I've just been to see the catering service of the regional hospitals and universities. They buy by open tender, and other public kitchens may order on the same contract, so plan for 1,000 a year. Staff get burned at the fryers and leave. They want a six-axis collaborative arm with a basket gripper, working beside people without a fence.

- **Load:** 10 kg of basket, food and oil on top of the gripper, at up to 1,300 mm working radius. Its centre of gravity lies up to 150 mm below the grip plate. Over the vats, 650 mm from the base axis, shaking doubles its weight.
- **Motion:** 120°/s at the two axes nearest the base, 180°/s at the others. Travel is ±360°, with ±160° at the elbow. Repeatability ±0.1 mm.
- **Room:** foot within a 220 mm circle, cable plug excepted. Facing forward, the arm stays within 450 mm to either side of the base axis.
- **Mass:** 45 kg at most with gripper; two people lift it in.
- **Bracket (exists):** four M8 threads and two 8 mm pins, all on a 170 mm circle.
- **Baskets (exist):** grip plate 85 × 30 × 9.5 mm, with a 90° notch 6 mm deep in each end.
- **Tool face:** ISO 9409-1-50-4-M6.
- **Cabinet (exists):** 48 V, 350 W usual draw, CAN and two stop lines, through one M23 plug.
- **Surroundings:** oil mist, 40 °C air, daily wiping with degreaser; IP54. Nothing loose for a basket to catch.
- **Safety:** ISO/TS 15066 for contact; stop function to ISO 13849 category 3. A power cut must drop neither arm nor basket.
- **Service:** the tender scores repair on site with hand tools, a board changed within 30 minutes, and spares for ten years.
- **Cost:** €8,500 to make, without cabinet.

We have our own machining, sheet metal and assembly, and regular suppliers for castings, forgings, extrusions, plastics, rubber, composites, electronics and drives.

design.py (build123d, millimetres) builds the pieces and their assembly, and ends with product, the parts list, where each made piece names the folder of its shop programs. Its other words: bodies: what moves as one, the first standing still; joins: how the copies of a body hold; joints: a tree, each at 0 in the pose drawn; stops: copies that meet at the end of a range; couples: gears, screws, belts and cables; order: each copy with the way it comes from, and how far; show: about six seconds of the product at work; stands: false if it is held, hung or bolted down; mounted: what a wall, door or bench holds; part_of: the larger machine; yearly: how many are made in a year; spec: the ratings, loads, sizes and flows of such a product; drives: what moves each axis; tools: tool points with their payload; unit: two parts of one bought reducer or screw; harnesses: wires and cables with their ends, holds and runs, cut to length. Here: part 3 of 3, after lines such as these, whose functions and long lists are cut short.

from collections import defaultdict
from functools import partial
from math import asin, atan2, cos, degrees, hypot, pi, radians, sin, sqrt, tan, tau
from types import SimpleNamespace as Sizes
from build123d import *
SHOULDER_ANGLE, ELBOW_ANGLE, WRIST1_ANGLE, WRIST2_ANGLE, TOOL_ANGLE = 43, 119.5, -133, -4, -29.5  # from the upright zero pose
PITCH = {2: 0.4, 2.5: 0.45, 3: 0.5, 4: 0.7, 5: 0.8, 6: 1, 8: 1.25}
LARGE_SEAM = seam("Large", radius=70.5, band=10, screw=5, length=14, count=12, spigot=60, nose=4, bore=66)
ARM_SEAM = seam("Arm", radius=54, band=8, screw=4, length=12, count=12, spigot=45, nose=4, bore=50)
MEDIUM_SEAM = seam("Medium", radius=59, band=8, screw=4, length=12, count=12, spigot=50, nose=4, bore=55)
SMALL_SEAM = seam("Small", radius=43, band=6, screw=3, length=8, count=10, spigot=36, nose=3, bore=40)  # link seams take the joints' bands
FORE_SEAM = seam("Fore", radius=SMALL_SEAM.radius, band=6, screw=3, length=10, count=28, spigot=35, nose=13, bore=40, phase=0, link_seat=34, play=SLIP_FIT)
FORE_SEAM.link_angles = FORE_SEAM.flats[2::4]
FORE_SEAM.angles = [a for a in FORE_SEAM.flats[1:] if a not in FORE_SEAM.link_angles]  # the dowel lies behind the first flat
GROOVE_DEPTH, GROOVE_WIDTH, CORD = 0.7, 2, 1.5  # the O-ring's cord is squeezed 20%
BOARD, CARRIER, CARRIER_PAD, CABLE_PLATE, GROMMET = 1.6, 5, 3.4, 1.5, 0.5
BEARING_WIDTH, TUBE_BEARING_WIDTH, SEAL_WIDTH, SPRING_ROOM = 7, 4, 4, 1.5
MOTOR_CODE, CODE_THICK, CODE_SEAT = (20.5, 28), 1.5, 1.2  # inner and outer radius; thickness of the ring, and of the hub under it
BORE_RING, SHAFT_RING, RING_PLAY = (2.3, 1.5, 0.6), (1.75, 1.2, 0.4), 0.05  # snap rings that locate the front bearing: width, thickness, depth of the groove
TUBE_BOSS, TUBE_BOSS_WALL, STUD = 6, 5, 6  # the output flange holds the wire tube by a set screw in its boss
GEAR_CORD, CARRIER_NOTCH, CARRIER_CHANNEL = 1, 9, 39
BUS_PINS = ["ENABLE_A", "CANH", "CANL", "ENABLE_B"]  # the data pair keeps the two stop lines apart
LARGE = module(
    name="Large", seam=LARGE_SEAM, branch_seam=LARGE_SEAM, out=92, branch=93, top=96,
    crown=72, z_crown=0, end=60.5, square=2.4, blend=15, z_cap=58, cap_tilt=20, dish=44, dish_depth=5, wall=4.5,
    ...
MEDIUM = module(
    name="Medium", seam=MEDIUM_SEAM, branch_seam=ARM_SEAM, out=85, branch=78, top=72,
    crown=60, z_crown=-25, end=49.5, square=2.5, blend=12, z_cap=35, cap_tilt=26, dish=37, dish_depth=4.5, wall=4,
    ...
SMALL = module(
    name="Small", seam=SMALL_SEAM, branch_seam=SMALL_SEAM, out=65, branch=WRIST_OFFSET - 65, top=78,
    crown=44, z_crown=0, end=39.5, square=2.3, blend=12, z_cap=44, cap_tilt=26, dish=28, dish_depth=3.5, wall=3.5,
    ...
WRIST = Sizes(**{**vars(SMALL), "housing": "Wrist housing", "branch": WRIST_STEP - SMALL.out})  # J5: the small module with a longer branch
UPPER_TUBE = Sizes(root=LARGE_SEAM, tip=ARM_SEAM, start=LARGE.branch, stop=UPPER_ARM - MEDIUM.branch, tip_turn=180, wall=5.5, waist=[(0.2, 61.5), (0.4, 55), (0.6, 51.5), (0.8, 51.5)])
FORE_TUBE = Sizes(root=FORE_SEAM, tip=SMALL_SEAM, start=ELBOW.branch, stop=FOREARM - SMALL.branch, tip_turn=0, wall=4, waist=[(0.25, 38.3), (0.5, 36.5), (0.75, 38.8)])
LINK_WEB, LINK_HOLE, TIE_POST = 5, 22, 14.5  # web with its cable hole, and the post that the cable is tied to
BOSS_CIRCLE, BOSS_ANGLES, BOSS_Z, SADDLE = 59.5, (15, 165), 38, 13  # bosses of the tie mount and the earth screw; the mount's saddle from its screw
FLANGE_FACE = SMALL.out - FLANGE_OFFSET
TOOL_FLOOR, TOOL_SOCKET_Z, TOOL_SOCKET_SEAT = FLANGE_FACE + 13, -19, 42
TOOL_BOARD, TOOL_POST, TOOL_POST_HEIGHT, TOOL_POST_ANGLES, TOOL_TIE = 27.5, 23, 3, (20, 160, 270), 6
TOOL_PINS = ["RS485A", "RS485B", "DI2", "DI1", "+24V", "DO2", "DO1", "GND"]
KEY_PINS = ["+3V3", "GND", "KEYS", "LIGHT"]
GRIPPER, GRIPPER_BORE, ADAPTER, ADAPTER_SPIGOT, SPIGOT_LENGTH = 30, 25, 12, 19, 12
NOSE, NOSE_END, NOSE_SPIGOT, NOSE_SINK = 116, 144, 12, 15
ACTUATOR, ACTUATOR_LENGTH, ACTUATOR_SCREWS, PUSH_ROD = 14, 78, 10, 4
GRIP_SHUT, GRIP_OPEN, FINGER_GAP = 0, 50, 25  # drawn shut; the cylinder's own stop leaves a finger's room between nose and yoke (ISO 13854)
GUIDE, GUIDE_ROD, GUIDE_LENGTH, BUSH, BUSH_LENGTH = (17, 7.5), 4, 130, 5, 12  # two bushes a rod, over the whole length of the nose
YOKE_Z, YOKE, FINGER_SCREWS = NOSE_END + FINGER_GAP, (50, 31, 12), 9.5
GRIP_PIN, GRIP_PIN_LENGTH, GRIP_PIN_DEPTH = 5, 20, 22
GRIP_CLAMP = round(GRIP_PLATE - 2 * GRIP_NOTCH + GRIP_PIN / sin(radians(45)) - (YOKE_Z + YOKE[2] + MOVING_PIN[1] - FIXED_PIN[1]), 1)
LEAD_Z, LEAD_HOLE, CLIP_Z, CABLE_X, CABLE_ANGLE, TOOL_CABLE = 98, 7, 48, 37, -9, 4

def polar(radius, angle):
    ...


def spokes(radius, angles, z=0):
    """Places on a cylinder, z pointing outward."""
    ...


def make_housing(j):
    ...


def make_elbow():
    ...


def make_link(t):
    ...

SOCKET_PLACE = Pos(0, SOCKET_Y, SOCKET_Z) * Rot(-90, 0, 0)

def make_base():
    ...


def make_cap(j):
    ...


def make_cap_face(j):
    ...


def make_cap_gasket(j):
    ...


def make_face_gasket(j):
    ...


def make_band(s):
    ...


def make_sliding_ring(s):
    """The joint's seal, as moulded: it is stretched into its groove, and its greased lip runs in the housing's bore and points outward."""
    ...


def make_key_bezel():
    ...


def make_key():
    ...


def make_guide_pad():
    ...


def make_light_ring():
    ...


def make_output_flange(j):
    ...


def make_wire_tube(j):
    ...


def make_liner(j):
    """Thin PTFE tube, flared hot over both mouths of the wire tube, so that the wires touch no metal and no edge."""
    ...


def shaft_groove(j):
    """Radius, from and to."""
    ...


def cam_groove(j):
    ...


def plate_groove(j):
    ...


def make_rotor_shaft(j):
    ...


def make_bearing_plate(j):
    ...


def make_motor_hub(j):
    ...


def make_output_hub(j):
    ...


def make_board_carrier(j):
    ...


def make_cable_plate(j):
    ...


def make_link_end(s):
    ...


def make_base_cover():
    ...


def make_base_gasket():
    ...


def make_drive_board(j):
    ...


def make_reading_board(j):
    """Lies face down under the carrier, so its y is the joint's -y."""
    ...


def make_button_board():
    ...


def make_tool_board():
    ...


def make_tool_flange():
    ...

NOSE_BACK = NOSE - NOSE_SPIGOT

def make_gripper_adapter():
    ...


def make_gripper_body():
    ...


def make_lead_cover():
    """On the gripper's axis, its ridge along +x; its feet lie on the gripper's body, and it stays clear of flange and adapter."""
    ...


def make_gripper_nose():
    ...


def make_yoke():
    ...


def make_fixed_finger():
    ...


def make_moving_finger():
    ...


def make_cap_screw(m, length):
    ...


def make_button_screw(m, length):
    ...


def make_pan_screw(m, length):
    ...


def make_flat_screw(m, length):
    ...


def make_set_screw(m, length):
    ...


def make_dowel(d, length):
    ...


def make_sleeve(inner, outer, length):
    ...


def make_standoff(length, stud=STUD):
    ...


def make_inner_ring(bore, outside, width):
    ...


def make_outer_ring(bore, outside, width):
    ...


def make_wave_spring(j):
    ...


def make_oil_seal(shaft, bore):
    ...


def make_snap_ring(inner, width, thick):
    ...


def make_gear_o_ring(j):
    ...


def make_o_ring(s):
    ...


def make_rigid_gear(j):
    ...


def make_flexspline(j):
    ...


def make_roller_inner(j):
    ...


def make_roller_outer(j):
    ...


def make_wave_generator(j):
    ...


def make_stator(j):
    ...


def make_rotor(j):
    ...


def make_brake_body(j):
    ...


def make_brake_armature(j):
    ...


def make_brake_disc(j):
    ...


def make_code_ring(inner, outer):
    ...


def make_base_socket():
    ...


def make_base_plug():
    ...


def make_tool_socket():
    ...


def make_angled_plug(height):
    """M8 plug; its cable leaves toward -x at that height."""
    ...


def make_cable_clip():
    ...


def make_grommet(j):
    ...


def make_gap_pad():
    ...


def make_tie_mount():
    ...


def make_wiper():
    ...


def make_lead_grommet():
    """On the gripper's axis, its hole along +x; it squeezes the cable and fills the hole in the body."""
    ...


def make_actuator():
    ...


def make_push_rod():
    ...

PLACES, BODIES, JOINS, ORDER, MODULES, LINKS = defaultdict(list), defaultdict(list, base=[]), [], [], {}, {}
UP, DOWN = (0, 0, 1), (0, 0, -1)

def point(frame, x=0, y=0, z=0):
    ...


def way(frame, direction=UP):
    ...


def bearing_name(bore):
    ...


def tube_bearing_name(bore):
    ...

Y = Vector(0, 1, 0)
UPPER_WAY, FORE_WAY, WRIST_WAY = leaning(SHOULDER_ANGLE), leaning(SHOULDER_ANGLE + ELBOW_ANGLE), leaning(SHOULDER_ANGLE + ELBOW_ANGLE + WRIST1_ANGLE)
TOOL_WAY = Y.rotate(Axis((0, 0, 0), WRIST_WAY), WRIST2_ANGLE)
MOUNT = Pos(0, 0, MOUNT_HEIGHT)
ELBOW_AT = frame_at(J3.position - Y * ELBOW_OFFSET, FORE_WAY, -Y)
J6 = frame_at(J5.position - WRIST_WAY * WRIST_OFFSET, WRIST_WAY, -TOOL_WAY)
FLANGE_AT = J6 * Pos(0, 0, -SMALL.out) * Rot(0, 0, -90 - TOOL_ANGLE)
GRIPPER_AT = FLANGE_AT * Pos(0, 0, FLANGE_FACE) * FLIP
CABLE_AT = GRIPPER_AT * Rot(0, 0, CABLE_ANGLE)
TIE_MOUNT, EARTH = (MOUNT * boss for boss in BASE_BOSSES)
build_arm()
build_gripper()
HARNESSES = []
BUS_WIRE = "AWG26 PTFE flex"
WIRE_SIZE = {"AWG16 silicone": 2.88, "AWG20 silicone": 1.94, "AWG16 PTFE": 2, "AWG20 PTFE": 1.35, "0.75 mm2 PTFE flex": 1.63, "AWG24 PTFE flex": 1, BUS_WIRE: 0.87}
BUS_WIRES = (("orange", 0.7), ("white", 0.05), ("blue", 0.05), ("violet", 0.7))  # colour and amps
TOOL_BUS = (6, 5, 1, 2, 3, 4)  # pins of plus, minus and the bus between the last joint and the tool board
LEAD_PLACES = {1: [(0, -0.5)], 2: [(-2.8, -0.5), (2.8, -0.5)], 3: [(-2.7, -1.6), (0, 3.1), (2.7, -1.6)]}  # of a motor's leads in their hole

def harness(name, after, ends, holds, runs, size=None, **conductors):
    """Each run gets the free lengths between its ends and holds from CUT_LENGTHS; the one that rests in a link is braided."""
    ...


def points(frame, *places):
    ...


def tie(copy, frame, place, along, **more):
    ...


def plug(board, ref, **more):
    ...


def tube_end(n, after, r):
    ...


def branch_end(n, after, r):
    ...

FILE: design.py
def trunk(name, after, cores, kind, amps, first, last, through=(), fused=""):
    """Laid at the step after; an end that is out of reach then says at which step it is tied and plugged."""
    r = 0.6 * hypot(*[WIRE_SIZE[kind]] * 2 * cores, *[WIRE_SIZE[BUS_WIRE]] * len(BUS_PINS)) + 0.2
    a, b = first(r), last(r)
    ties = {hold: tie(end.post, end.frame, (TIE_POST - 3 - r, 0, end.seam.floor - 5), UP) for hold, end in zip(("root", "tip"), LINKS.get(name, ()))}
    runs = [[*a.way, *through, "root"], ["root", "tip"], ["tip", *b.way[::-1]]] if ties else [a.way + b.way[::-1]]
    plus, minus, *bus = zip(a.pins, b.pins)
    poles = ((f"{fused}>+48V" if fused else "+48V", plus, "red"), ("GND", minus, "black"))
    wires = [[net, *pins, f"{kind} {colour}", amps / cores] for net, pins, colour in poles for _ in range(cores)]
    wires += [[net, *pins, f"{BUS_WIRE} {colour}", load] for net, pins, (colour, load) in zip(BUS_PINS, bus, BUS_WIRES)]
    harness(name, after, a.ends | b.ends, a.holds | ties | b.holds, runs + a.runs + b.runs, wires=wires + a.wires)

def base_end(r):
    """The socket comes with the base's trunk, whose plugs pass its hole and the hollow shaft."""
    inlet = MOUNT * SOCKET_PLACE
    pins = {pin: point(inlet, *polar(5, 45 * k), -28) for k, pin in enumerate(("1", "3", "A", "B", "PE", "C", "D"))}
    return Sizes(ends={"inlet": {"on": "Base socket-1", "by": "lead", "at": point(inlet, z=-28), "out": way(inlet, DOWN), "pins": pins},
                       "earth": {"on": "Earth screw-1", "by": "ring M4", "at": point(EARTH), "out": [1, 0, 0], "row": list(DOWN)}},
                 holds={"floor": tie("Tie mount-1", TIE_MOUNT, (-SADDLE, 0, 5 + r), (0, 1, 0))}, way=["floor", *points(MOUNT, (30, -14, 30), (2, -4, 48))],
                 runs=[["floor", "inlet"], ["inlet", "earth"]], pins=[f"inlet.{k}" for k in "13ABCD"], wires=[["PE", "inlet.PE", "earth.1", "AWG16 silicone green-yellow"]])


def tool_outlet(r):
    """The last joint feeds the tool board from the last two pins of its bus plug."""
    end = tube_end(6, "Small band-4", r)
    del end.ends["power 6"], end.runs[0]
    end.pins = [f"bus 6.{k}" for k in TOOL_BUS]
    return end


def flange_end(r):
    board = FLANGE_AT * Pos(0, 0, TOOL_FLOOR + TOOL_POST_HEIGHT + BOARD)
    return Sizes(ends={"tool": plug("Tool board-1", "J1")}, holds={"anchor": tie("Tool board-1", board, (0, TOOL_TIE, r), (0, 1, 0))}, way=["anchor", point(board, 0, -2, 8)],
                 runs=[["anchor", "tool"]], pins=[f"tool.{k}" for k in TOOL_BUS], wires=[])


def joint_leads(n):
    at, j = MODULES[n], MODULES[n].j
    frame, after, count, kind, low = at.frame, at.board, len(j.motor_plugs), f"AWG{j.gauge} PTFE", j.name == SMALL.name
    for k, (ref, x, (u, v)) in enumerate(zip(j.motor_plugs, j.motor_plug_x, LEAD_PLACES[count]), 1):
        root = frame * Pos(u, j.leads + v, j.z_coil_end)
        coils = {"on": at.stator, "by": "lead", "at": point(root), "out": way(frame), "pins": {str(pin): point(root, *polar(0.6 * WIRE_SIZE[kind], 330 - 120 * pin)) for pin in (1, 2, 3)}}
        bend = [(9.5, 0), (8, 4)] if low else [(8, 10), (8, 20), (5.5, 25), (1, 26), (-3.5, 25)]  # from the board's edge: into the terminal block's side, or down into a plug
        harness(f"J{n} motor {k}", after, {"coils": coils, "board": plug(at.board, ref, fitted_in_place=True)}, {},
                [["coils", *points(frame, (u, j.leads + v, j.z_brake), (0.6 * x, j.flat + 7, j.z_code - 5), *[(x, j.flat + y, j.z_board + z) for y, z in bend]), "board"]],
                f"{j.name} motor", wires=[[phase, f"coils.{pin}", f"board.{4 - pin if low else pin}", f"{kind} {colour}", round(sqrt(2) * j.amps / count, 1)]
                                          for pin, (phase, colour) in enumerate(zip("UVW", ("brown", "black", "grey")), 1)])
    outlet = frame * spokes(j.brake, [115], j.z_brake + j.brake_height - 3.5)[0]
    harness(f"J{n} brake", after, {"coil": {"on": at.brake, "by": "lead", "at": point(outlet), "out": way(outlet), "row": way(outlet, (0, 1, 0)), "pitch": 1.3}, "board": plug(at.board, "J6")}, {},
            [["coil", *points(frame, (j.brake_plug, j.flat + 4, j.z_board), (j.brake_plug, j.flat + 1, j.z_board + 15)), "board"]], f"{j.name} brake",
            wires=[["ENABLE_A", "coil.1", "board.1", "AWG26 silicone red", 0.1], ["BRAKE", "coil.2", "board.2", "AWG26 silicone yellow", 0.1]])
    harness(f"J{n} encoders", at.reader, {"reader": plug(at.reader, "J1"), "board": plug(at.board, "J7", after=after)}, {},
            [["reader", point(frame, 0, -j.flat - 8, j.z_carrier + 4), "board"]], f"{j.name} encoders", cables=[{"kind": "FFC 8-way 0.5 pitch", "from": "reader", "to": "board", "amps": 0.11}])


def wire_arm():
    for n in MODULES:
        joint_leads(n)
    trunk("Base", "Earth screw-1", 2, "0.75 mm2 PTFE flex", 15, base_end, partial(tube_end, 1, "Earth screw-1"))
    trunk("Shoulder", MODULES[1].posts[0][3], 2, "0.75 mm2 PTFE flex", 15, partial(branch_end, 1, MODULES[1].board), partial(tube_end, 2, "@shoulder"))
    trunk("Upper arm", LINKS["Upper arm"][1].post, 1, "AWG16 silicone", 12, partial(branch_end, 2, "@Upper arm"), partial(branch_end, 3, "@Medium housing-1 with ring"))
    trunk("Forearm", LINKS["Forearm"][1].post, 1, "AWG20 silicone", 8, partial(tube_end, 3, "@Forearm"), partial(branch_end, 4, "@Small housing-1 with ring"), [point(ELBOW_AT, 12, 0, -14)], "WRISTS")
    trunk("Wrist 1", MODULES[5].posts[0][3], 2, "AWG24 PTFE flex", 6, partial(tube_end, 4, "Small band-2"), partial(branch_end, 5, MODULES[5].board))
    trunk("Wrist 2", MODULES[6].posts[0][3], 2, "AWG24 PTFE flex", 4, partial(tube_end, 5, "Small band-3"), partial(branch_end, 6, MODULES[6].board))
    trunk("Flange", "Tool board-1", 1, BUS_WIRE, 0.6, tool_outlet, flange_end, fused="TOOL")

    harness("Key pad", "Small band-4", {"drive": plug(MODULES[6].board, "J8"), "keys": plug("Button board-1", "J1")}, {},
            [["drive", *points(J6, (11, -22, SMALL.z_cable_plate), (15, -8, SMALL.z_cable_plate + 6), (16, 7, SMALL.z_floor - 1)), "keys"]],
            wires=[[net, f"drive.{k}", f"keys.{k}", f"AWG28 PTFE {colour}", 0.02] for k, (net, colour) in enumerate(zip(KEY_PINS, ("red", "black", "white", "green")), 1)])
    socket = FLANGE_AT * spokes(TOOL_SOCKET_SEAT - 10, [-CABLE_ANGLE], TOOL_SOCKET_Z)[0]
    harness("Tool socket", "Tool socket-1", {"socket": {"on": "Tool socket-1", "by": "lead", "at": point(socket), "out": way(socket, DOWN), "row": way(socket, (0, 1, 0)), "pitch": 0.85},
                                             "board": plug("Tool board-1", "J2", fitted_in_place=True)}, {}, [["socket", "board"]],
            wires=[[net, f"socket.{k}", f"board.{k}", f"AWG28 PTFE {colour}", 0.5 if net in ("+24V", "GND") else 0.05] for k, (net, colour) in enumerate(zip(TOOL_PINS, M8_COLOURS), 1)])
    axis = way(CABLE_AT)
    harness("Gripper", "Tool plug-1",
            {"flange": {"on": "Tool socket-1", "drawn": "Tool plug-1", "by": "M8 8", "at": point(CABLE_AT, TOOL_SOCKET_SEAT + 10, 0, FLANGE_FACE - TOOL_SOCKET_Z + 13), "out": axis, "fitted_in_place": True},
             "gripper": {"on": "Gripper actuator-1", "by": "lead", "at": point(CABLE_AT, ACTUATOR, 0, LEAD_Z), "out": way(CABLE_AT, (1, 0, 0))}},
            {"clip": {"by": "Cable clip-1", "at": point(CABLE_AT, CABLE_X, 0, CLIP_Z), "along": axis}}, [["flange", "clip", *points(CABLE_AT, (45, 0, LEAD_Z - 15), (GRIPPER + 2, 0, LEAD_Z)), "gripper"]],
            cables=[{"kind": "4x0.14 grey PUR cable, twisted pairs", "d": TOOL_CABLE, "from": "flange", "to": "gripper",
                     "cores": [["+24V", "5", "1", "brown", 0.5], ["RS485A", "1", "2", "white", 0.05], ["GND", "8", "3", "blue", 0.5], ["RS485B", "2", "4", "black", 0.05]]}])


M8_COLOURS = ("white", "brown", "green", "yellow", "grey", "pink", "blue", "red")
wire_arm()

if __name__ == "__main__":
    def copies(name, piece):
        return [place * piece for place in PLACES[name]]

    assembly = Compound(children=[
        *copies("Large housing", make_housing(LARGE)),  # Large housing
        *copies("Large rotor shaft", make_rotor_shaft(LARGE)),  # Large rotor shaft
        *copies("Large bearing plate", make_bearing_plate(LARGE)),  # Large bearing plate
        *copies("Large output flange", make_output_flange(LARGE)),  # Large output flange
        *copies("Large wire tube", make_wire_tube(LARGE)),  # Large wire tube
        *copies("Large liner", make_liner(LARGE)),  # Large liner
        *copies("Large motor code hub", make_motor_hub(LARGE)),  # Large motor code hub
        *copies("Large output code hub", make_output_hub(LARGE)),  # Large output code hub
        *copies("Large board carrier", make_board_carrier(LARGE)),  # Large board carrier
        *copies("Large reading board", make_reading_board(LARGE)),  # Large reading board
        *copies("Large drive board", make_drive_board(LARGE)),  # Large drive board
        *copies("Large cable plate", make_cable_plate(LARGE)),  # Large cable plate
        *copies("Medium housing", make_housing(MEDIUM)),  # Medium housing
        *copies("Medium rotor shaft", make_rotor_shaft(MEDIUM)),  # Medium rotor shaft
        *copies("Medium bearing plate", make_bearing_plate(MEDIUM)),  # Medium bearing plate
        *copies("Medium output flange", make_output_flange(MEDIUM)),  # Medium output flange
        *copies("Medium wire tube", make_wire_tube(MEDIUM)),  # Medium wire tube
        *copies("Medium liner", make_liner(MEDIUM)),  # Medium liner
        *copies("Medium motor code hub", make_motor_hub(MEDIUM)),  # Medium motor code hub
        *copies("Medium output code hub", make_output_hub(MEDIUM)),  # Medium output code hub
        *copies("Medium board carrier", make_board_carrier(MEDIUM)),  # Medium board carrier
        *copies("Medium reading board", make_reading_board(MEDIUM)),  # Medium reading board
        *copies("Medium drive board", make_drive_board(MEDIUM)),  # Medium drive board
        *copies("Medium cable plate", make_cable_plate(MEDIUM)),  # Medium cable plate
        *copies("Small housing", make_housing(SMALL)),  # Small housing
        *copies("Wrist housing", make_housing(WRIST)),  # Wrist housing
        *copies("Small rotor shaft", make_rotor_shaft(SMALL)),  # Small rotor shaft
        *copies("Small bearing plate", make_bearing_plate(SMALL)),  # Small bearing plate
        *copies("Small output flange", make_output_flange(SMALL)),  # Small output flange
        *copies("Small wire tube", make_wire_tube(SMALL)),  # Small wire tube
        *copies("Small liner", make_liner(SMALL)),  # Small liner
        *copies("Small motor code hub", make_motor_hub(SMALL)),  # Small motor code hub
        *copies("Small output code hub", make_output_hub(SMALL)),  # Small output code hub
        *copies("Small board carrier", make_board_carrier(SMALL)),  # Small board carrier
        *copies("Small reading board", make_reading_board(SMALL)),  # Small reading board
        *copies("Small drive board", make_drive_board(SMALL)),  # Small drive board
        *copies("Small cable plate", make_cable_plate(SMALL)),  # Small cable plate
        *copies("Upper arm", make_link(UPPER_TUBE)),  # Upper arm
        *copies("Large link end", make_link_end(LARGE_SEAM)),  # Large link end
        *copies("Arm link end", make_link_end(ARM_SEAM)),  # Arm link end
        *copies("Forearm", make_link(FORE_TUBE)),  # Forearm
        *copies("Fore link end", make_link_end(FORE_SEAM)),  # Fore link end
        *copies("Small link end", make_link_end(SMALL_SEAM)),  # Small link end
        *copies("Base", make_base()),  # Base
        *copies("Elbow", make_elbow()),  # Elbow
        *copies("Tool flange", make_tool_flange()),  # Tool flange
        *copies("Large band", make_band(LARGE_SEAM)),  # Large band
        *copies("Large sliding ring", make_sliding_ring(LARGE_SEAM)),  # Large sliding ring
        *copies("Arm band", make_band(ARM_SEAM)),  # Arm band
        *copies("Medium sliding ring", make_sliding_ring(MEDIUM_SEAM)),  # Medium sliding ring
        *copies("Medium band", make_band(MEDIUM_SEAM)),  # Medium band
        *copies("Fore band", make_band(FORE_SEAM)),  # Fore band
        *copies("Small band", make_band(SMALL_SEAM)),  # Small band
        *copies("Small sliding ring", make_sliding_ring(SMALL_SEAM)),  # Small sliding ring
        *copies("Tool board", make_tool_board()),  # Tool board
        *copies("Base cover", make_base_cover()),  # Base cover
        *copies("Base gasket", make_base_gasket()),  # Base gasket
        *copies("Large cap", make_cap(LARGE)),  # Large cap
        *copies("Large cap gasket", make_cap_gasket(LARGE)),  # Large cap gasket
        *copies("Large cap face", make_cap_face(LARGE)),  # Large cap face
        *copies("Large face gasket", make_face_gasket(LARGE)),  # Large face gasket
        *copies("Medium cap", make_cap(MEDIUM)),  # Medium cap
        *copies("Medium cap gasket", make_cap_gasket(MEDIUM)),  # Medium cap gasket
        *copies("Medium cap face", make_cap_face(MEDIUM)),  # Medium cap face
        *copies("Medium face gasket", make_face_gasket(MEDIUM)),  # Medium face gasket
        *copies("Small cap", make_cap(SMALL)),  # Small cap
        *copies("Small cap gasket", make_cap_gasket(SMALL)),  # Small cap gasket
        *copies("Small cap face", make_cap_face(SMALL)),  # Small cap face
        *copies("Small face gasket", make_face_gasket(SMALL)),  # Small face gasket
        *copies("Button board", make_button_board()),  # Button board
        *copies("Guide pad", make_guide_pad()),  # Guide pad
        *copies("Key", make_key()),  # Key
        *copies("Key bezel", make_key_bezel()),  # Key bezel
        *copies("Light ring", make_light_ring()),  # Light ring
        *copies("Gripper adapter", make_gripper_adapter()),  # Gripper adapter
        *copies("Gripper nose", make_gripper_nose()),  # Gripper nose
        *copies("Yoke", make_yoke()),  # Yoke
        *copies("Gripper body", make_gripper_body()),  # Gripper body
        *copies("Lead cover", make_lead_cover()),  # Lead cover
        *copies("Fixed finger", make_fixed_finger()),  # Fixed finger
        *copies("Moving finger", make_moving_finger()),  # Moving finger
        *copies("Large stator", make_stator(LARGE)),  # Large stator
        *copies("Large wave spring", make_wave_spring(LARGE)),  # Large wave spring
        *copies("Large rotor", make_rotor(LARGE)),  # Large rotor
        *copies("Bearing 6806 inner", make_inner_ring(LARGE.shaft, LARGE.bearing, BEARING_WIDTH)),  # Bearing 6806 inner
        *copies("Bearing 6806 outer", make_outer_ring(LARGE.shaft, LARGE.bearing, BEARING_WIDTH)),  # Bearing 6806 outer
        *copies("Large shaft seal", make_oil_seal(LARGE.shaft, LARGE.oil_seal)),  # Large shaft seal
        *copies("Large bore snap ring", make_snap_ring(plate_groove(LARGE)[0] - BORE_RING[0], *BORE_RING[:2])),  # Large bore snap ring
        *copies("Large shaft snap ring", make_snap_ring(shaft_groove(LARGE)[0], *SHAFT_RING[:2])),  # Large shaft snap ring
        *copies("Large cam snap ring", make_snap_ring(cam_groove(LARGE)[0], *SHAFT_RING[:2])),  # Large cam snap ring
        *copies("Large wave generator", make_wave_generator(LARGE)),  # Large wave generator
        *copies("Large flexspline", make_flexspline(LARGE)),  # Large flexspline
        *copies("Large rigid gear", make_rigid_gear(LARGE)),  # Large rigid gear
        *copies("Large crossed roller outer", make_roller_outer(LARGE)),  # Large crossed roller outer
        *copies("Large crossed roller inner", make_roller_inner(LARGE)),  # Large crossed roller inner
        *copies("Large nose seal", make_oil_seal(LARGE.shaft_nose, LARGE.shaft_nose + SEAL_WIDTH)),  # Large nose seal
        *copies("Large gear O-ring", make_gear_o_ring(LARGE)),  # Large gear O-ring
        *copies("Large brake magnet", make_brake_body(LARGE)),  # Large brake magnet
        *copies("Large brake armature", make_brake_armature(LARGE)),  # Large brake armature
        *copies("Large brake disc", make_brake_disc(LARGE)),  # Large brake disc
        *copies("Motor code ring", make_code_ring(*MOTOR_CODE)),  # Motor code ring
        *copies("Large output code ring", make_code_ring(*LARGE.output_code)),  # Large output code ring
        *copies("Gap pad", make_gap_pad()),  # Gap pad
        *copies("Large grommet", make_grommet(LARGE)),  # Large grommet
        *copies("Medium stator", make_stator(MEDIUM)),  # Medium stator
        *copies("Medium wave spring", make_wave_spring(MEDIUM)),  # Medium wave spring
        *copies("Medium rotor", make_rotor(MEDIUM)),  # Medium rotor
        *copies("Bearing 6805 inner", make_inner_ring(MEDIUM.shaft, MEDIUM.bearing, BEARING_WIDTH)),  # Bearing 6805 inner
        *copies("Bearing 6805 outer", make_outer_ring(MEDIUM.shaft, MEDIUM.bearing, BEARING_WIDTH)),  # Bearing 6805 outer
        *copies("Medium shaft seal", make_oil_seal(MEDIUM.shaft, MEDIUM.oil_seal)),  # Medium shaft seal
        *copies("Medium bore snap ring", make_snap_ring(plate_groove(MEDIUM)[0] - BORE_RING[0], *BORE_RING[:2])),  # Medium bore snap ring
        *copies("Medium shaft snap ring", make_snap_ring(shaft_groove(MEDIUM)[0], *SHAFT_RING[:2])),  # Medium shaft snap ring
        *copies("Medium cam snap ring", make_snap_ring(cam_groove(MEDIUM)[0], *SHAFT_RING[:2])),  # Medium cam snap ring
        *copies("Medium wave generator", make_wave_generator(MEDIUM)),  # Medium wave generator
        *copies("Medium flexspline", make_flexspline(MEDIUM)),  # Medium flexspline
        *copies("Medium rigid gear", make_rigid_gear(MEDIUM)),  # Medium rigid gear
        *copies("Medium crossed roller outer", make_roller_outer(MEDIUM)),  # Medium crossed roller outer
        *copies("Medium crossed roller inner", make_roller_inner(MEDIUM)),  # Medium crossed roller inner
        *copies("Medium nose seal", make_oil_seal(MEDIUM.shaft_nose, MEDIUM.shaft_nose + SEAL_WIDTH)),  # Medium nose seal
        *copies("Medium gear O-ring", make_gear_o_ring(MEDIUM)),  # Medium gear O-ring
        *copies("Medium brake magnet", make_brake_body(MEDIUM)),  # Medium brake magnet
        *copies("Medium brake armature", make_brake_armature(MEDIUM)),  # Medium brake armature
        *copies("Medium brake disc", make_brake_disc(MEDIUM)),  # Medium brake disc
        *copies("Medium output code ring", make_code_ring(*MEDIUM.output_code)),  # Medium output code ring
        *copies("Bearing 6703 inner", make_inner_ring(MEDIUM.tube, MEDIUM.tube_bearing, TUBE_BEARING_WIDTH)),  # Bearing 6703 inner
        *copies("Bearing 6703 outer", make_outer_ring(MEDIUM.tube, MEDIUM.tube_bearing, TUBE_BEARING_WIDTH)),  # Bearing 6703 outer
        *copies("Medium grommet", make_grommet(MEDIUM)),  # Medium grommet
        *copies("Small stator", make_stator(SMALL)),  # Small stator
        *copies("Small wave spring", make_wave_spring(SMALL)),  # Small wave spring
        *copies("Small rotor", make_rotor(SMALL)),  # Small rotor
        *copies("Bearing 6804 inner", make_inner_ring(SMALL.shaft, SMALL.bearing, BEARING_WIDTH)),  # Bearing 6804 inner
        *copies("Bearing 6804 outer", make_outer_ring(SMALL.shaft, SMALL.bearing, BEARING_WIDTH)),  # Bearing 6804 outer
        *copies("Small shaft seal", make_oil_seal(SMALL.shaft, SMALL.oil_seal)),  # Small shaft seal
        *copies("Small bore snap ring", make_snap_ring(plate_groove(SMALL)[0] - BORE_RING[0], *BORE_RING[:2])),  # Small bore snap ring
        *copies("Small shaft snap ring", make_snap_ring(shaft_groove(SMALL)[0], *SHAFT_RING[:2])),  # Small shaft snap ring
        *copies("Small cam snap ring", make_snap_ring(cam_groove(SMALL)[0], *SHAFT_RING[:2])),  # Small cam snap ring
        *copies("Small wave generator", make_wave_generator(SMALL)),  # Small wave generator
        *copies("Small flexspline", make_flexspline(SMALL)),  # Small flexspline
        *copies("Small rigid gear", make_rigid_gear(SMALL)),  # Small rigid gear
        *copies("Small crossed roller outer", make_roller_outer(SMALL)),  # Small crossed roller outer
        *copies("Small crossed roller inner", make_roller_inner(SMALL)),  # Small crossed roller inner
        *copies("Small nose seal", make_oil_seal(SMALL.shaft_nose, SMALL.shaft_nose + SEAL_WIDTH)),  # Small nose seal
        *copies("Small gear O-ring", make_gear_o_ring(SMALL)),  # Small gear O-ring
        *copies("Small brake magnet", make_brake_body(SMALL)),  # Small brake magnet
        *copies("Small brake armature", make_brake_armature(SMALL)),  # Small brake armature
        *copies("Small brake disc", make_brake_disc(SMALL)),  # Small brake disc
        *copies("Small output code ring", make_code_ring(*SMALL.output_code)),  # Small output code ring
        *copies("Bearing 6701 inner", make_inner_ring(SMALL.tube, SMALL.tube_bearing, TUBE_BEARING_WIDTH)),  # Bearing 6701 inner
        *copies("Bearing 6701 outer", make_outer_ring(SMALL.tube, SMALL.tube_bearing, TUBE_BEARING_WIDTH)),  # Bearing 6701 outer
        *copies("Small grommet", make_grommet(SMALL)),  # Small grommet
        *copies("Base socket", make_base_socket()),  # Base socket
        *copies("Large O-ring", make_o_ring(LARGE_SEAM)),  # Large O-ring
        *copies("Arm O-ring", make_o_ring(ARM_SEAM)),  # Arm O-ring
        *copies("Small O-ring", make_o_ring(SMALL_SEAM)),  # Small O-ring
        *copies("Board spacer", make_sleeve(1.35, 2.5, TOOL_POST_HEIGHT)),  # Board spacer
        *copies("Tool socket", make_tool_socket()),  # Tool socket
        *copies("Tie mount", make_tie_mount()),  # Tie mount
        *copies("Earth screw", make_cap_screw(4, 8)),  # Earth screw
        *copies("Base bolt", make_cap_screw(8, 25)),  # Base bolt
        *copies("Base plug", make_base_plug()),  # Base plug
        *copies("Guide bush", make_sleeve(GUIDE_ROD + 0.03, BUSH, BUSH_LENGTH)),  # Guide bush
        *copies("Guide rod", make_dowel(2 * GUIDE_ROD, GUIDE_LENGTH)),  # Guide rod
        *copies("Grip pin", make_dowel(GRIP_PIN, GRIP_PIN_LENGTH)),  # Grip pin
        *copies("Gripper actuator", make_actuator()),  # Gripper actuator
        *copies("Push rod", make_push_rod()),  # Push rod
        *copies("Cable clip", make_cable_clip()),  # Cable clip
        *copies("Tool plug", make_angled_plug(8)),  # Tool plug
        *copies("Lead grommet", make_lead_grommet()),  # Lead grommet
        *copies("Rod wiper", make_wiper()),  # Rod wiper
        *copies("Dowel 3x8", make_dowel(3, 8)),  # Dowel 3x8
        *copies("Pan screw M2x6", make_pan_screw(2, 6)),  # Pan screw M2x6
        *copies("Standoff M3x29", make_standoff(LARGE.lower_post)),  # Standoff M3x29
        *copies("Standoff M3x19", make_standoff(LARGE.middle_post, stud=0)),  # Standoff M3x19
        *copies("Standoff M3x10", make_standoff(LARGE.upper_post)),  # Standoff M3x10
        *copies("Set screw M3x20", make_set_screw(3, 20)),  # Set screw M3x20
        *copies("Set screw M3x5", make_set_screw(3, 5)),  # Set screw M3x5
        *copies("Set screw M2.5x6", make_set_screw(2.5, 6)),  # Set screw M2.5x6
        *copies("Screw M5x40", make_cap_screw(5, 40)),  # Screw M5x40
        *copies("Screw M5x30", make_cap_screw(5, 30)),  # Screw M5x30
        *copies("Screw M3x20", make_cap_screw(3, 20)),  # Screw M3x20
        *copies("Standoff M3x26", make_standoff(MEDIUM.lower_post)),  # Standoff M3x26
        *copies("Standoff M3x20", make_standoff(MEDIUM.middle_post, stud=0)),  # Standoff M3x20
        *copies("Screw M4x35", make_cap_screw(4, 35)),  # Screw M4x35
        *copies("Screw M4x25", make_cap_screw(4, 25)),  # Screw M4x25
        *copies("Screw M3x16", make_cap_screw(3, 16)),  # Screw M3x16
        *copies("Standoff M3x25", make_standoff(SMALL.lower_post)),  # Standoff M3x25
        *copies("Standoff M3x14", make_standoff(SMALL.middle_post, stud=0)),  # Standoff M3x14
        *copies("Standoff M3x9", make_standoff(SMALL.upper_post)),  # Standoff M3x9
        *copies("Screw M3x30", make_cap_screw(3, 30)),  # Screw M3x30
        *copies("Screw M2.5x16", make_cap_screw(2.5, 16)),  # Screw M2.5x16
        *copies("Screw M2.5x10", make_cap_screw(2.5, 10)),  # Screw M2.5x10
        *copies("Screw M5x14", make_cap_screw(5, 14)),  # Screw M5x14
        *copies("Screw M4x12", make_cap_screw(4, 12)),  # Screw M4x12
        *copies("Screw M3x8", make_cap_screw(3, 8)),  # Screw M3x8
        *copies("Screw M3x10", make_cap_screw(3, 10)),  # Screw M3x10
        *copies("Screw M4x10", make_cap_screw(4, 10)),  # Screw M4x10
        *copies("Button screw M3x6", make_button_screw(3, 6)),  # Button screw M3x6
        *copies("Button screw M3x8", make_button_screw(3, 8)),  # Button screw M3x8
        *copies("Dowel 6x12", make_dowel(6, 12)),  # Dowel 6x12
        *copies("Screw M4x16", make_cap_screw(4, 16)),  # Screw M4x16
        *copies("Screw M6x12", make_cap_screw(6, 12)),  # Screw M6x12
        *copies("Flat screw M4x20", make_flat_screw(4, 20)),  # Flat screw M4x20
        *copies("Flat screw M4x12", make_flat_screw(4, 12)),  # Flat screw M4x12
        *copies("Screw M5x20", make_cap_screw(5, 20)),  # Screw M5x20
    ])


# ================================================================ parts list
WHITE, GREY, BLUE = "#e9e9e4", "#a9adb3", "#1a2468"
RING_GRAMS = {"6806": (9, 17), "6703": (1.5, 3), "6701": (1, 2)}
ALLOY, CASTING = "aluminium 6061-T6", "aluminium A356"  # the foundry brings the castings to T6 before they are machined


def made(name, material, finish, **more):
    return {name: {"folder": name.lower().replace(" ", "_"), "material": material, "finish": finish, **more}}


def bought(name, what, material, finish, grams, **more):
    return {name: {"bought": what, "material": material, "finish": finish, "grams": grams, **more}}


def thread(male, m, start, end, pitch=None):
    return {"male": male, "d": m, "pitch": pitch or PITCH[m], "from": list(start), "to": list(end)}


def code_ring(inner, outer, pairs, pole):
    return f"axial nonius code ring {2 * inner:g} x {2 * outer:g}, ferrite on steel, {pairs} and {pairs - 1} pole pairs, poles {pole} mm, for iC-MU"


def module_pieces(j, torque, rpm, holding, grams):
    size, cap_colour = j.name, GREY if j is SMALL else WHITE
    gear = f"strain wave reducer size {j.gear}, hat type with crossed-roller bearing, {j.ratio - 1}:1, rim {2 * j.seam.bore}, screw circle {2 * j.gear_circle:g}, rollers {j.roller:g} on circle {2 * j.race:g}"
    if j is LARGE:  # the gear's maker supplies size 32 on a smaller bearing, as the stock one of 142 is wider than the joint; teeth and diaphragm, which set the torques, are the stock ones
        gear += ", bearing and brim made to order"
    motor = f"frameless servo motor {2 * j.stator} x {j.stack}, 48 V, {torque} N m, {j.amps} A rms, {rpm} rpm without load"
    brake = f"spring-applied brake {2 * j.brake:g} mm, 48 V 5 W, {holding} N m"
    holes = [polar(j.output_circle, a) for a in j.output_angles]
    pieces = {}
    for name, material, finish in (
            ("housing", CASTING, f"{WHITE} paint"), ("cap", "ABS", f"{cap_colour} plastic"), ("cap face", "ABS", f"{cap_colour} plastic"),
            ("cap gasket", "foam", f"{cap_colour} rubber"), ("face gasket", "foam", f"{cap_colour} rubber"),  # self-adhesive closed-cell NBR foam
            ("sliding ring", "rubber NBR", "black rubber"), ("output flange", "aluminium 7075-T6", "aluminium"), ("wire tube", ALLOY, "aluminium"),
            ("rotor shaft", "alloy steel 42CrMo4", "steel"), ("bearing plate", ALLOY, "aluminium"), ("motor code hub", ALLOY, "aluminium"), ("output code hub", ALLOY, "aluminium"),
            ("board carrier", ALLOY, "aluminium"), ("cable plate", "aluminium 5052-H32", "aluminium"), ("drive board", "FR4", "green plastic"), ("reading board", "FR4", "green plastic")):
        pieces |= made(f"{size} {name}", material, finish)
    pieces |= made(f"{size} liner", "PTFE", "white plastic", set=True)
    for (name, what, material, finish), mass in zip((
            ("wave generator", gear, "steel", "steel"), ("flexspline", gear, "steel", "steel"), ("rigid gear", gear, "steel", "blackened steel"),
            ("crossed roller inner", gear, "steel", "steel"), ("crossed roller outer", gear, "steel", "steel"), ("stator", motor, "steel", "copper"), ("rotor", motor, "steel", "steel"),
            ("brake magnet", brake, "steel", "blackened steel"), ("brake armature", brake, "steel", "steel"), ("brake disc", brake, "steel", "dark grey paint"),
            ("output code ring", code_ring(*j.output_code, 32, j.pole), "steel", "black plastic"),
            ("wave spring", f"wave spring washer for bore {2 * j.bearing:g}, 3 mm free, 60 N at 1.5 mm", "spring steel", "blackened steel"),
            ("shaft seal", f"rotary shaft seal {2 * j.shaft:g} x {2 * j.oil_seal:g} x 4 FKM", "rubber FKM", "brown rubber")), grams):
        pieces |= bought(f"{size} {name}", what, material, finish, mass)
    pieces |= bought(f"{size} grommet", f"oval grommet 14 x {j.tie + 3} for 1.5 mm sheet", "rubber NBR", "black rubber", 0.3)
    pieces[f"{size} crossed roller inner"]["threads"] = [thread(False, j.seam.screw, (x, y, j.z_roller), (x, y, j.z_roller + j.output_thread)) for x, y in holes]
    for name, bore, outside, width in ((bearing_name(j.shaft), j.shaft, j.bearing, BEARING_WIDTH), (tube_bearing_name(j.tube), j.tube, j.tube_bearing, TUBE_BEARING_WIDTH)):
        for ring in ("inner", "outer"):
            if name[-4:] in ("6804", "6805"):
                pieces[f"{name} {ring}"] = {"bought": name.upper()}
            else:
                pieces |= bought(f"{name} {ring}", f"ball bearing {name[-4:]}-2RS {2 * bore:g} x {2 * outside:g} x {width}", "steel", "steel", RING_GRAMS[name[-4:]][ring == "outer"])
    pieces |= bought(f"{size} nose seal", f"rotary shaft seal {2 * j.shaft_nose:g} x {2 * (j.shaft_nose + SEAL_WIDTH):g} x 4 FKM", "rubber FKM", "brown rubber", grams[-1])
    pieces |= bought(f"{size} gear O-ring", f"O-ring {2 * j.flex + 4 - GEAR_CORD:g} x {GEAR_CORD} NBR 70", "rubber NBR", "black rubber", 0.2)
    for name, seat, radius, (width, thick, _) in (("bore", "bore", j.bearing, BORE_RING), ("shaft", "shaft", j.shaft, SHAFT_RING), ("cam", "shaft", j.shaft_end, SHAFT_RING)):
        pieces |= bought(f"{size} {name} snap ring", f"circlip of flat wire {width} x {thick}, for {seat} {2 * radius:g}", "spring steel", "blackened steel", round(0.046 * radius * width * thick, 1), flexible=True)
    pieces |= bought(f"Standoff M3x{j.middle_post}", f"hexagon spacer M3 x {j.middle_post}, threaded through", "brass", "brass", round(0.13 * j.middle_post, 1),
                     threads=[thread(False, 3, (0, 0, 0), (0, 0, j.middle_post))])
    for length in (j.lower_post, j.upper_post):
        pieces |= bought(f"Standoff M3x{length:g}", f"hexagon spacer M3 x {length:g}, male-female, stud {STUD}", "brass", "brass", round(0.15 * length + 0.5, 1),
                         threads=[thread(True, 3, (0, 0, 0), (0, 0, -STUD)), thread(False, 3, (0, 0, length), (0, 0, max(length - 8, 1)))])
    return pieces


STANDARDS = {"Screw": "ISO4762", "Button screw": "ISO7380", "Flat screw": "ISO10642", "Pan screw": "ISO7045", "Set screw": "ISO4026", "Dowel": "ISO2338"}  # every thread is set with medium locking compound
ELECTRIC_CYLINDER = f"electric cylinder 28 mm with self-locking lead screw, side motor, RS-485 driver and lead, 24 V 12 W, stroke {GRIP_OPEN - GRIP_SHUT}, 200 N, driver set to 100 N"
PIECES = {
    **module_pieces(LARGE, 3.9, 2590, 4, (450, 185, 405, 700, 660, 1350, 550, 290, 50, 45, 6, 2, 4)),
    **module_pieces(MEDIUM, 1.9, 3990, 2, (165, 115, 165, 350, 450, 690, 250, 130, 28, 25, 6, 2, 3)),
    **module_pieces(SMALL, 0.52, 3600, 0.8, (55, 65, 75, 160, 210, 295, 95, 78, 18, 16, 5, 1, 2)),
    **bought("Motor code ring", code_ring(*MOTOR_CODE, 64, 1.28), "steel", "black plastic", 11),
    **made("Wrist housing", CASTING, f"{WHITE} paint"), **made("Base gasket", "foam", "black rubber"),
    **made("Base", CASTING, f"{WHITE} paint"), **made("Upper arm", CASTING, f"{WHITE} paint"), **made("Elbow", CASTING, f"{WHITE} paint"), **made("Forearm", CASTING, f"{WHITE} paint"),
    **{k: v for s in (LARGE_SEAM, ARM_SEAM, MEDIUM_SEAM, FORE_SEAM, SMALL_SEAM) for k, v in made(f"{s.name} band", "rubber NBR", f"{BLUE} rubber").items()},
    **{k: v for s in (LARGE_SEAM, ARM_SEAM, FORE_SEAM, SMALL_SEAM) for k, v in made(f"{s.name} link end", "aluminium 7075-T6", "aluminium").items()},
    **{k: v for s, size in ((LARGE_SEAM, 124), (ARM_SEAM, 94), (SMALL_SEAM, 74)) for k, v in bought(f"{s.name} O-ring", f"O-ring {size} x {CORD} NBR 70", "rubber NBR", "black rubber", 0.7).items()},
    **made("Base cover", "aluminium 5052-H32", "aluminium"), **made("Tool flange", ALLOY, "aluminium"), **made("Tool board", "FR4", "green plastic"),
    **made("Key bezel", "ABS", f"{GREY} plastic"), **made("Key", "silicone", "#8b9096 rubber"), **made("Guide pad", "silicone", "black rubber"),
    **made("Light ring", "acrylic", "white plastic"), **made("Button board", "FR4", "green plastic"),
    **made("Gripper adapter", ALLOY, "#3a3a38 paint"), **made("Gripper body", ALLOY, "#3a3a38 paint"), **made("Gripper nose", ALLOY, "#1c1c1c paint"),
    **made("Lead cover", "PA6", "#3a3a38 plastic"),

    **made("Yoke", "stainless steel 304", "stainless steel"), **made("Fixed finger", "stainless steel 304", "stainless steel"), **made("Moving finger", "stainless steel 304", "stainless steel"),
    **bought("Gripper actuator", ELECTRIC_CYLINDER, "aluminium", "black paint", 190, threads=[thread(False, 3, (0, y, 0), (0, y, -7)) for y in (-ACTUATOR_SCREWS, ACTUATOR_SCREWS)]),
    **bought("Push rod", ELECTRIC_CYLINDER, "stainless steel", "stainless steel", 51, threads=[thread(False, 4, (0, 0, YOKE_Z - NOSE_BACK), (0, 0, YOKE_Z - NOSE_BACK - 11))]),
    **bought("Guide rod", f"hardened and ground stainless shaft 8 h6 x {GUIDE_LENGTH}", "stainless steel", "stainless steel", 51),
    **bought("Grip pin", f"hardened stainless dowel {GRIP_PIN} m6 x {GRIP_PIN_LENGTH}, ISO 8734 C1", "stainless steel", "stainless steel", 3),
    **bought("Guide bush", "wrapped lead-free PTFE-lined bush 8 x 10 x 12", "bronze", "brass", 3),
    **bought("Gap pad", "self-adhesive thermal gap pad 40 x 7 x 3, 5 W/mK", "silicone", "grey rubber", 2.5),
    **bought("Board spacer", "nylon spacer 2.7 x 5 x 3", "PA6", "white plastic", 0.1),
    **bought("Cable clip", "stainless saddle clip for 4 mm cable", "stainless steel", "stainless steel", 5),
    **bought("Tie mount", "screw-on cable tie mount for M4, heat-stabilised", "PA6", "white plastic", 1),
    **bought("Base socket", "M23 flange receptacle with gasket and crimped leads, 3 power poles of 28 A, PE and 4 signal poles", "brass", "chrome", 60, threads=[thread(True, 23, (0, 0, 7), (0, 0, 18), 1)]),
    **bought("Base plug", "M23 plug of the controller's cable, 3 power poles of 28 A, PE and 4 signal poles", "brass", "black plastic", 110, threads=[thread(False, 23, (0, 0, 8), (0, 0, 18), 1)]),
    **bought("Tool socket", "M8 panel socket, 8 poles, with leads", "brass", "chrome", 6, threads=[thread(True, 8, (0, 0, 0), (0, 0, -10), 1), thread(True, 8, (0, 0, 2), (0, 0, 6), 1)]),
    **bought("Tool plug", "M8 angled plug, 8 poles, field-wired", "brass", "black plastic", 8, threads=[thread(False, 8, (0, 0, 0), (0, 0, 4), 1)]),
    **bought("Rod wiper", "press-in rod wiper 8 x 12 x 3 FKM", "rubber FKM", "black rubber", 0.4),
    **bought("Lead grommet", "push-in sealing grommet for 4 mm cable, hole 7", "rubber NBR", "black rubber", 0.3),
    "Earth screw": {"bought": "ISO4762 M4x8"},
    "Base bolt": {"bought": "ISO4762 M8x25", "hosted": True},
    **{name: {"bought": f"{STANDARDS[kind]} {size}"} for name in PLACES for kind, _, size in [name.rpartition(" ")] if kind in STANDARDS},
}

# ================================================================ axes: name, parent, child, direction, angle as drawn, travel, rated and peak torque, speed
# Rated: the lower of motor torque x ratio x 0.72 (284, 138, 38) and the reducer's limit on mean torque (281, 140, 51). Peak: within the reducer's repeated peak (433, 204, 70).
# At full speed the motors run at 78, 76 and 84% of their speed without load.
AXES = {
    1: ("J1 base", "base", "turret", Vector(UP), 0, 360, 281, 433, 120),
    2: ("J2 shoulder", "turret", "upper arm", Y, SHOULDER_ANGLE, 360, 281, 433, 120),
    3: ("J3 elbow", "upper arm", "forearm", Y, ELBOW_ANGLE, 160, 138, 200, 180),
    4: ("J4 wrist 1", "forearm", "wrist 1", Y, WRIST1_ANGLE, 360, 38, 68, 180),
    5: ("J5 wrist 2", "wrist 1", "wrist 2", WRIST_WAY, WRIST2_ANGLE, 360, 38, 68, 180),
    6: ("J6 tool", "wrist 2", "flange", TOOL_WAY, TOOL_ANGLE, 360, 38, 68, 180),
}


def pose(*angles, grip, seconds):
    return {"move": {**{AXES[n][0]: a for n, a in zip(AXES, angles)}, "grip": grip}, "seconds": seconds}


product = {
    "name": "Six-axis collaborative arm, 10 kg, 1300 mm, with fryer basket gripper",
    "yearly": 1000,
    "pieces": PIECES,
    "bodies": dict(BODIES),
    "joins": JOINS,
    "joints": [
        *[{"name": name, "type": "hinge", "on": on, "moves": moves, "at": point(MODULES[n].frame), "axis": list(axis), "range": [-travel - drawn, travel - drawn]}
          for n, (name, on, moves, axis, drawn, travel, *_) in AXES.items()],
        *[{"name": f"rotor {n}", "type": "hinge", "on": at.body, "moves": f"rotor {n}", "at": point(at.frame), "axis": list(AXES[n][3])} for n, at in MODULES.items()],
        {"name": "grip", "type": "slide", "on": "flange", "moves": "finger", "at": point(GRIPPER_AT, z=NOSE_END), "axis": list(TOOL_WAY), "range": [GRIP_SHUT, GRIP_OPEN]}],
    # the six axes have no stops: the controller limits their travel, and keeps the links from meeting each other and the key pad from swinging past the forearm; it stores each joint's turn, which the brakes keep while the power is off
    "stops": [{"joint": "grip", "at": end, "between": ["Push rod-1", "Gripper actuator-1"]} for end in (GRIP_SHUT, GRIP_OPEN)],
    # the flexspline stands with the housing, so the rigid gear turns the rotor's way
    "couples": [{"follows": f"rotor {n}", "drive": AXES[n][0], "ratio": at.j.ratio if standing else -at.j.ratio, "between": [at.cam, at.rigid if standing else at.flexspline], "unit": True}
                for n, at in MODULES.items() for standing in [at.body == AXES[n][1]]],
    "drives": [
        *[{"joint": name, "by": [MODULES[n].stator, MODULES[n].rotor], "rated": rated, "peak": peak, "speed": speed, "brake": True} for n, (name, *_, rated, peak, speed) in AXES.items()],
        {"joint": "grip", "by": ["Gripper actuator-1", "Push rod-1"], "rated": 100, "peak": 125, "speed": 30}],
    "tools": [{"on": "Tool flange-1", "at": point(GRIPPER_AT), "payload_kg": 10}],
    "harnesses": HARNESSES,
    "order": ORDER,
    "show": [pose(0, 0, 0, 0, 0, 0, grip=GRIP_OPEN, seconds=1.7), pose(0, 0, 0, 0, 0, 0, grip=GRIP_CLAMP, seconds=1.6), pose(0, -24, 8, 16, 0, 0, grip=GRIP_CLAMP, seconds=0.9),
             pose(0, -19, 8, 5, 0, 0, grip=GRIP_CLAMP, seconds=0.25), pose(0, -24, 8, 16, 0, 0, grip=GRIP_CLAMP, seconds=0.25),
             pose(-85, 0, -40, 25, 50, 15, grip=GRIP_CLAMP, seconds=1.5), pose(-85, 0, -40, 25, 50, 150, grip=GRIP_CLAMP, seconds=1),
             pose(0, -24, 8, 16, 0, 0, grip=GRIP_CLAMP, seconds=1.5), pose(0, 0, 0, 0, 0, 0, grip=GRIP_CLAMP, seconds=0.8), pose(0, 0, 0, 0, 0, 0, grip=GRIP_OPEN, seconds=1.6)],
    "stands": False,
    "mounted": ["Base-1", *[f"Base bolt-{k}" for k in (1, 2, 3, 4)]],
    "part_of": "fryer station",
    "spec": {"grams": 39700, "volts": 48, "watts": 350, "ip": 54, "mates": [["Tool flange-1", "PCD 50"], ["Base-1", "PCD 170"]],
             # the full payload shaken at 2 g on the hook's tip, and the grip on the toe
             "loads": [{"on": "Fixed finger-1", "newtons": 200, "way": list(DOWN), "at": point(GRIPPER_AT, 0, 59, 129)},
                       {"on": "Moving finger-1", "newtons": 125, "way": list(TOOL_WAY), "at": point(GRIPPER_AT, 0, 63, YOKE_Z + 3)}]},
}
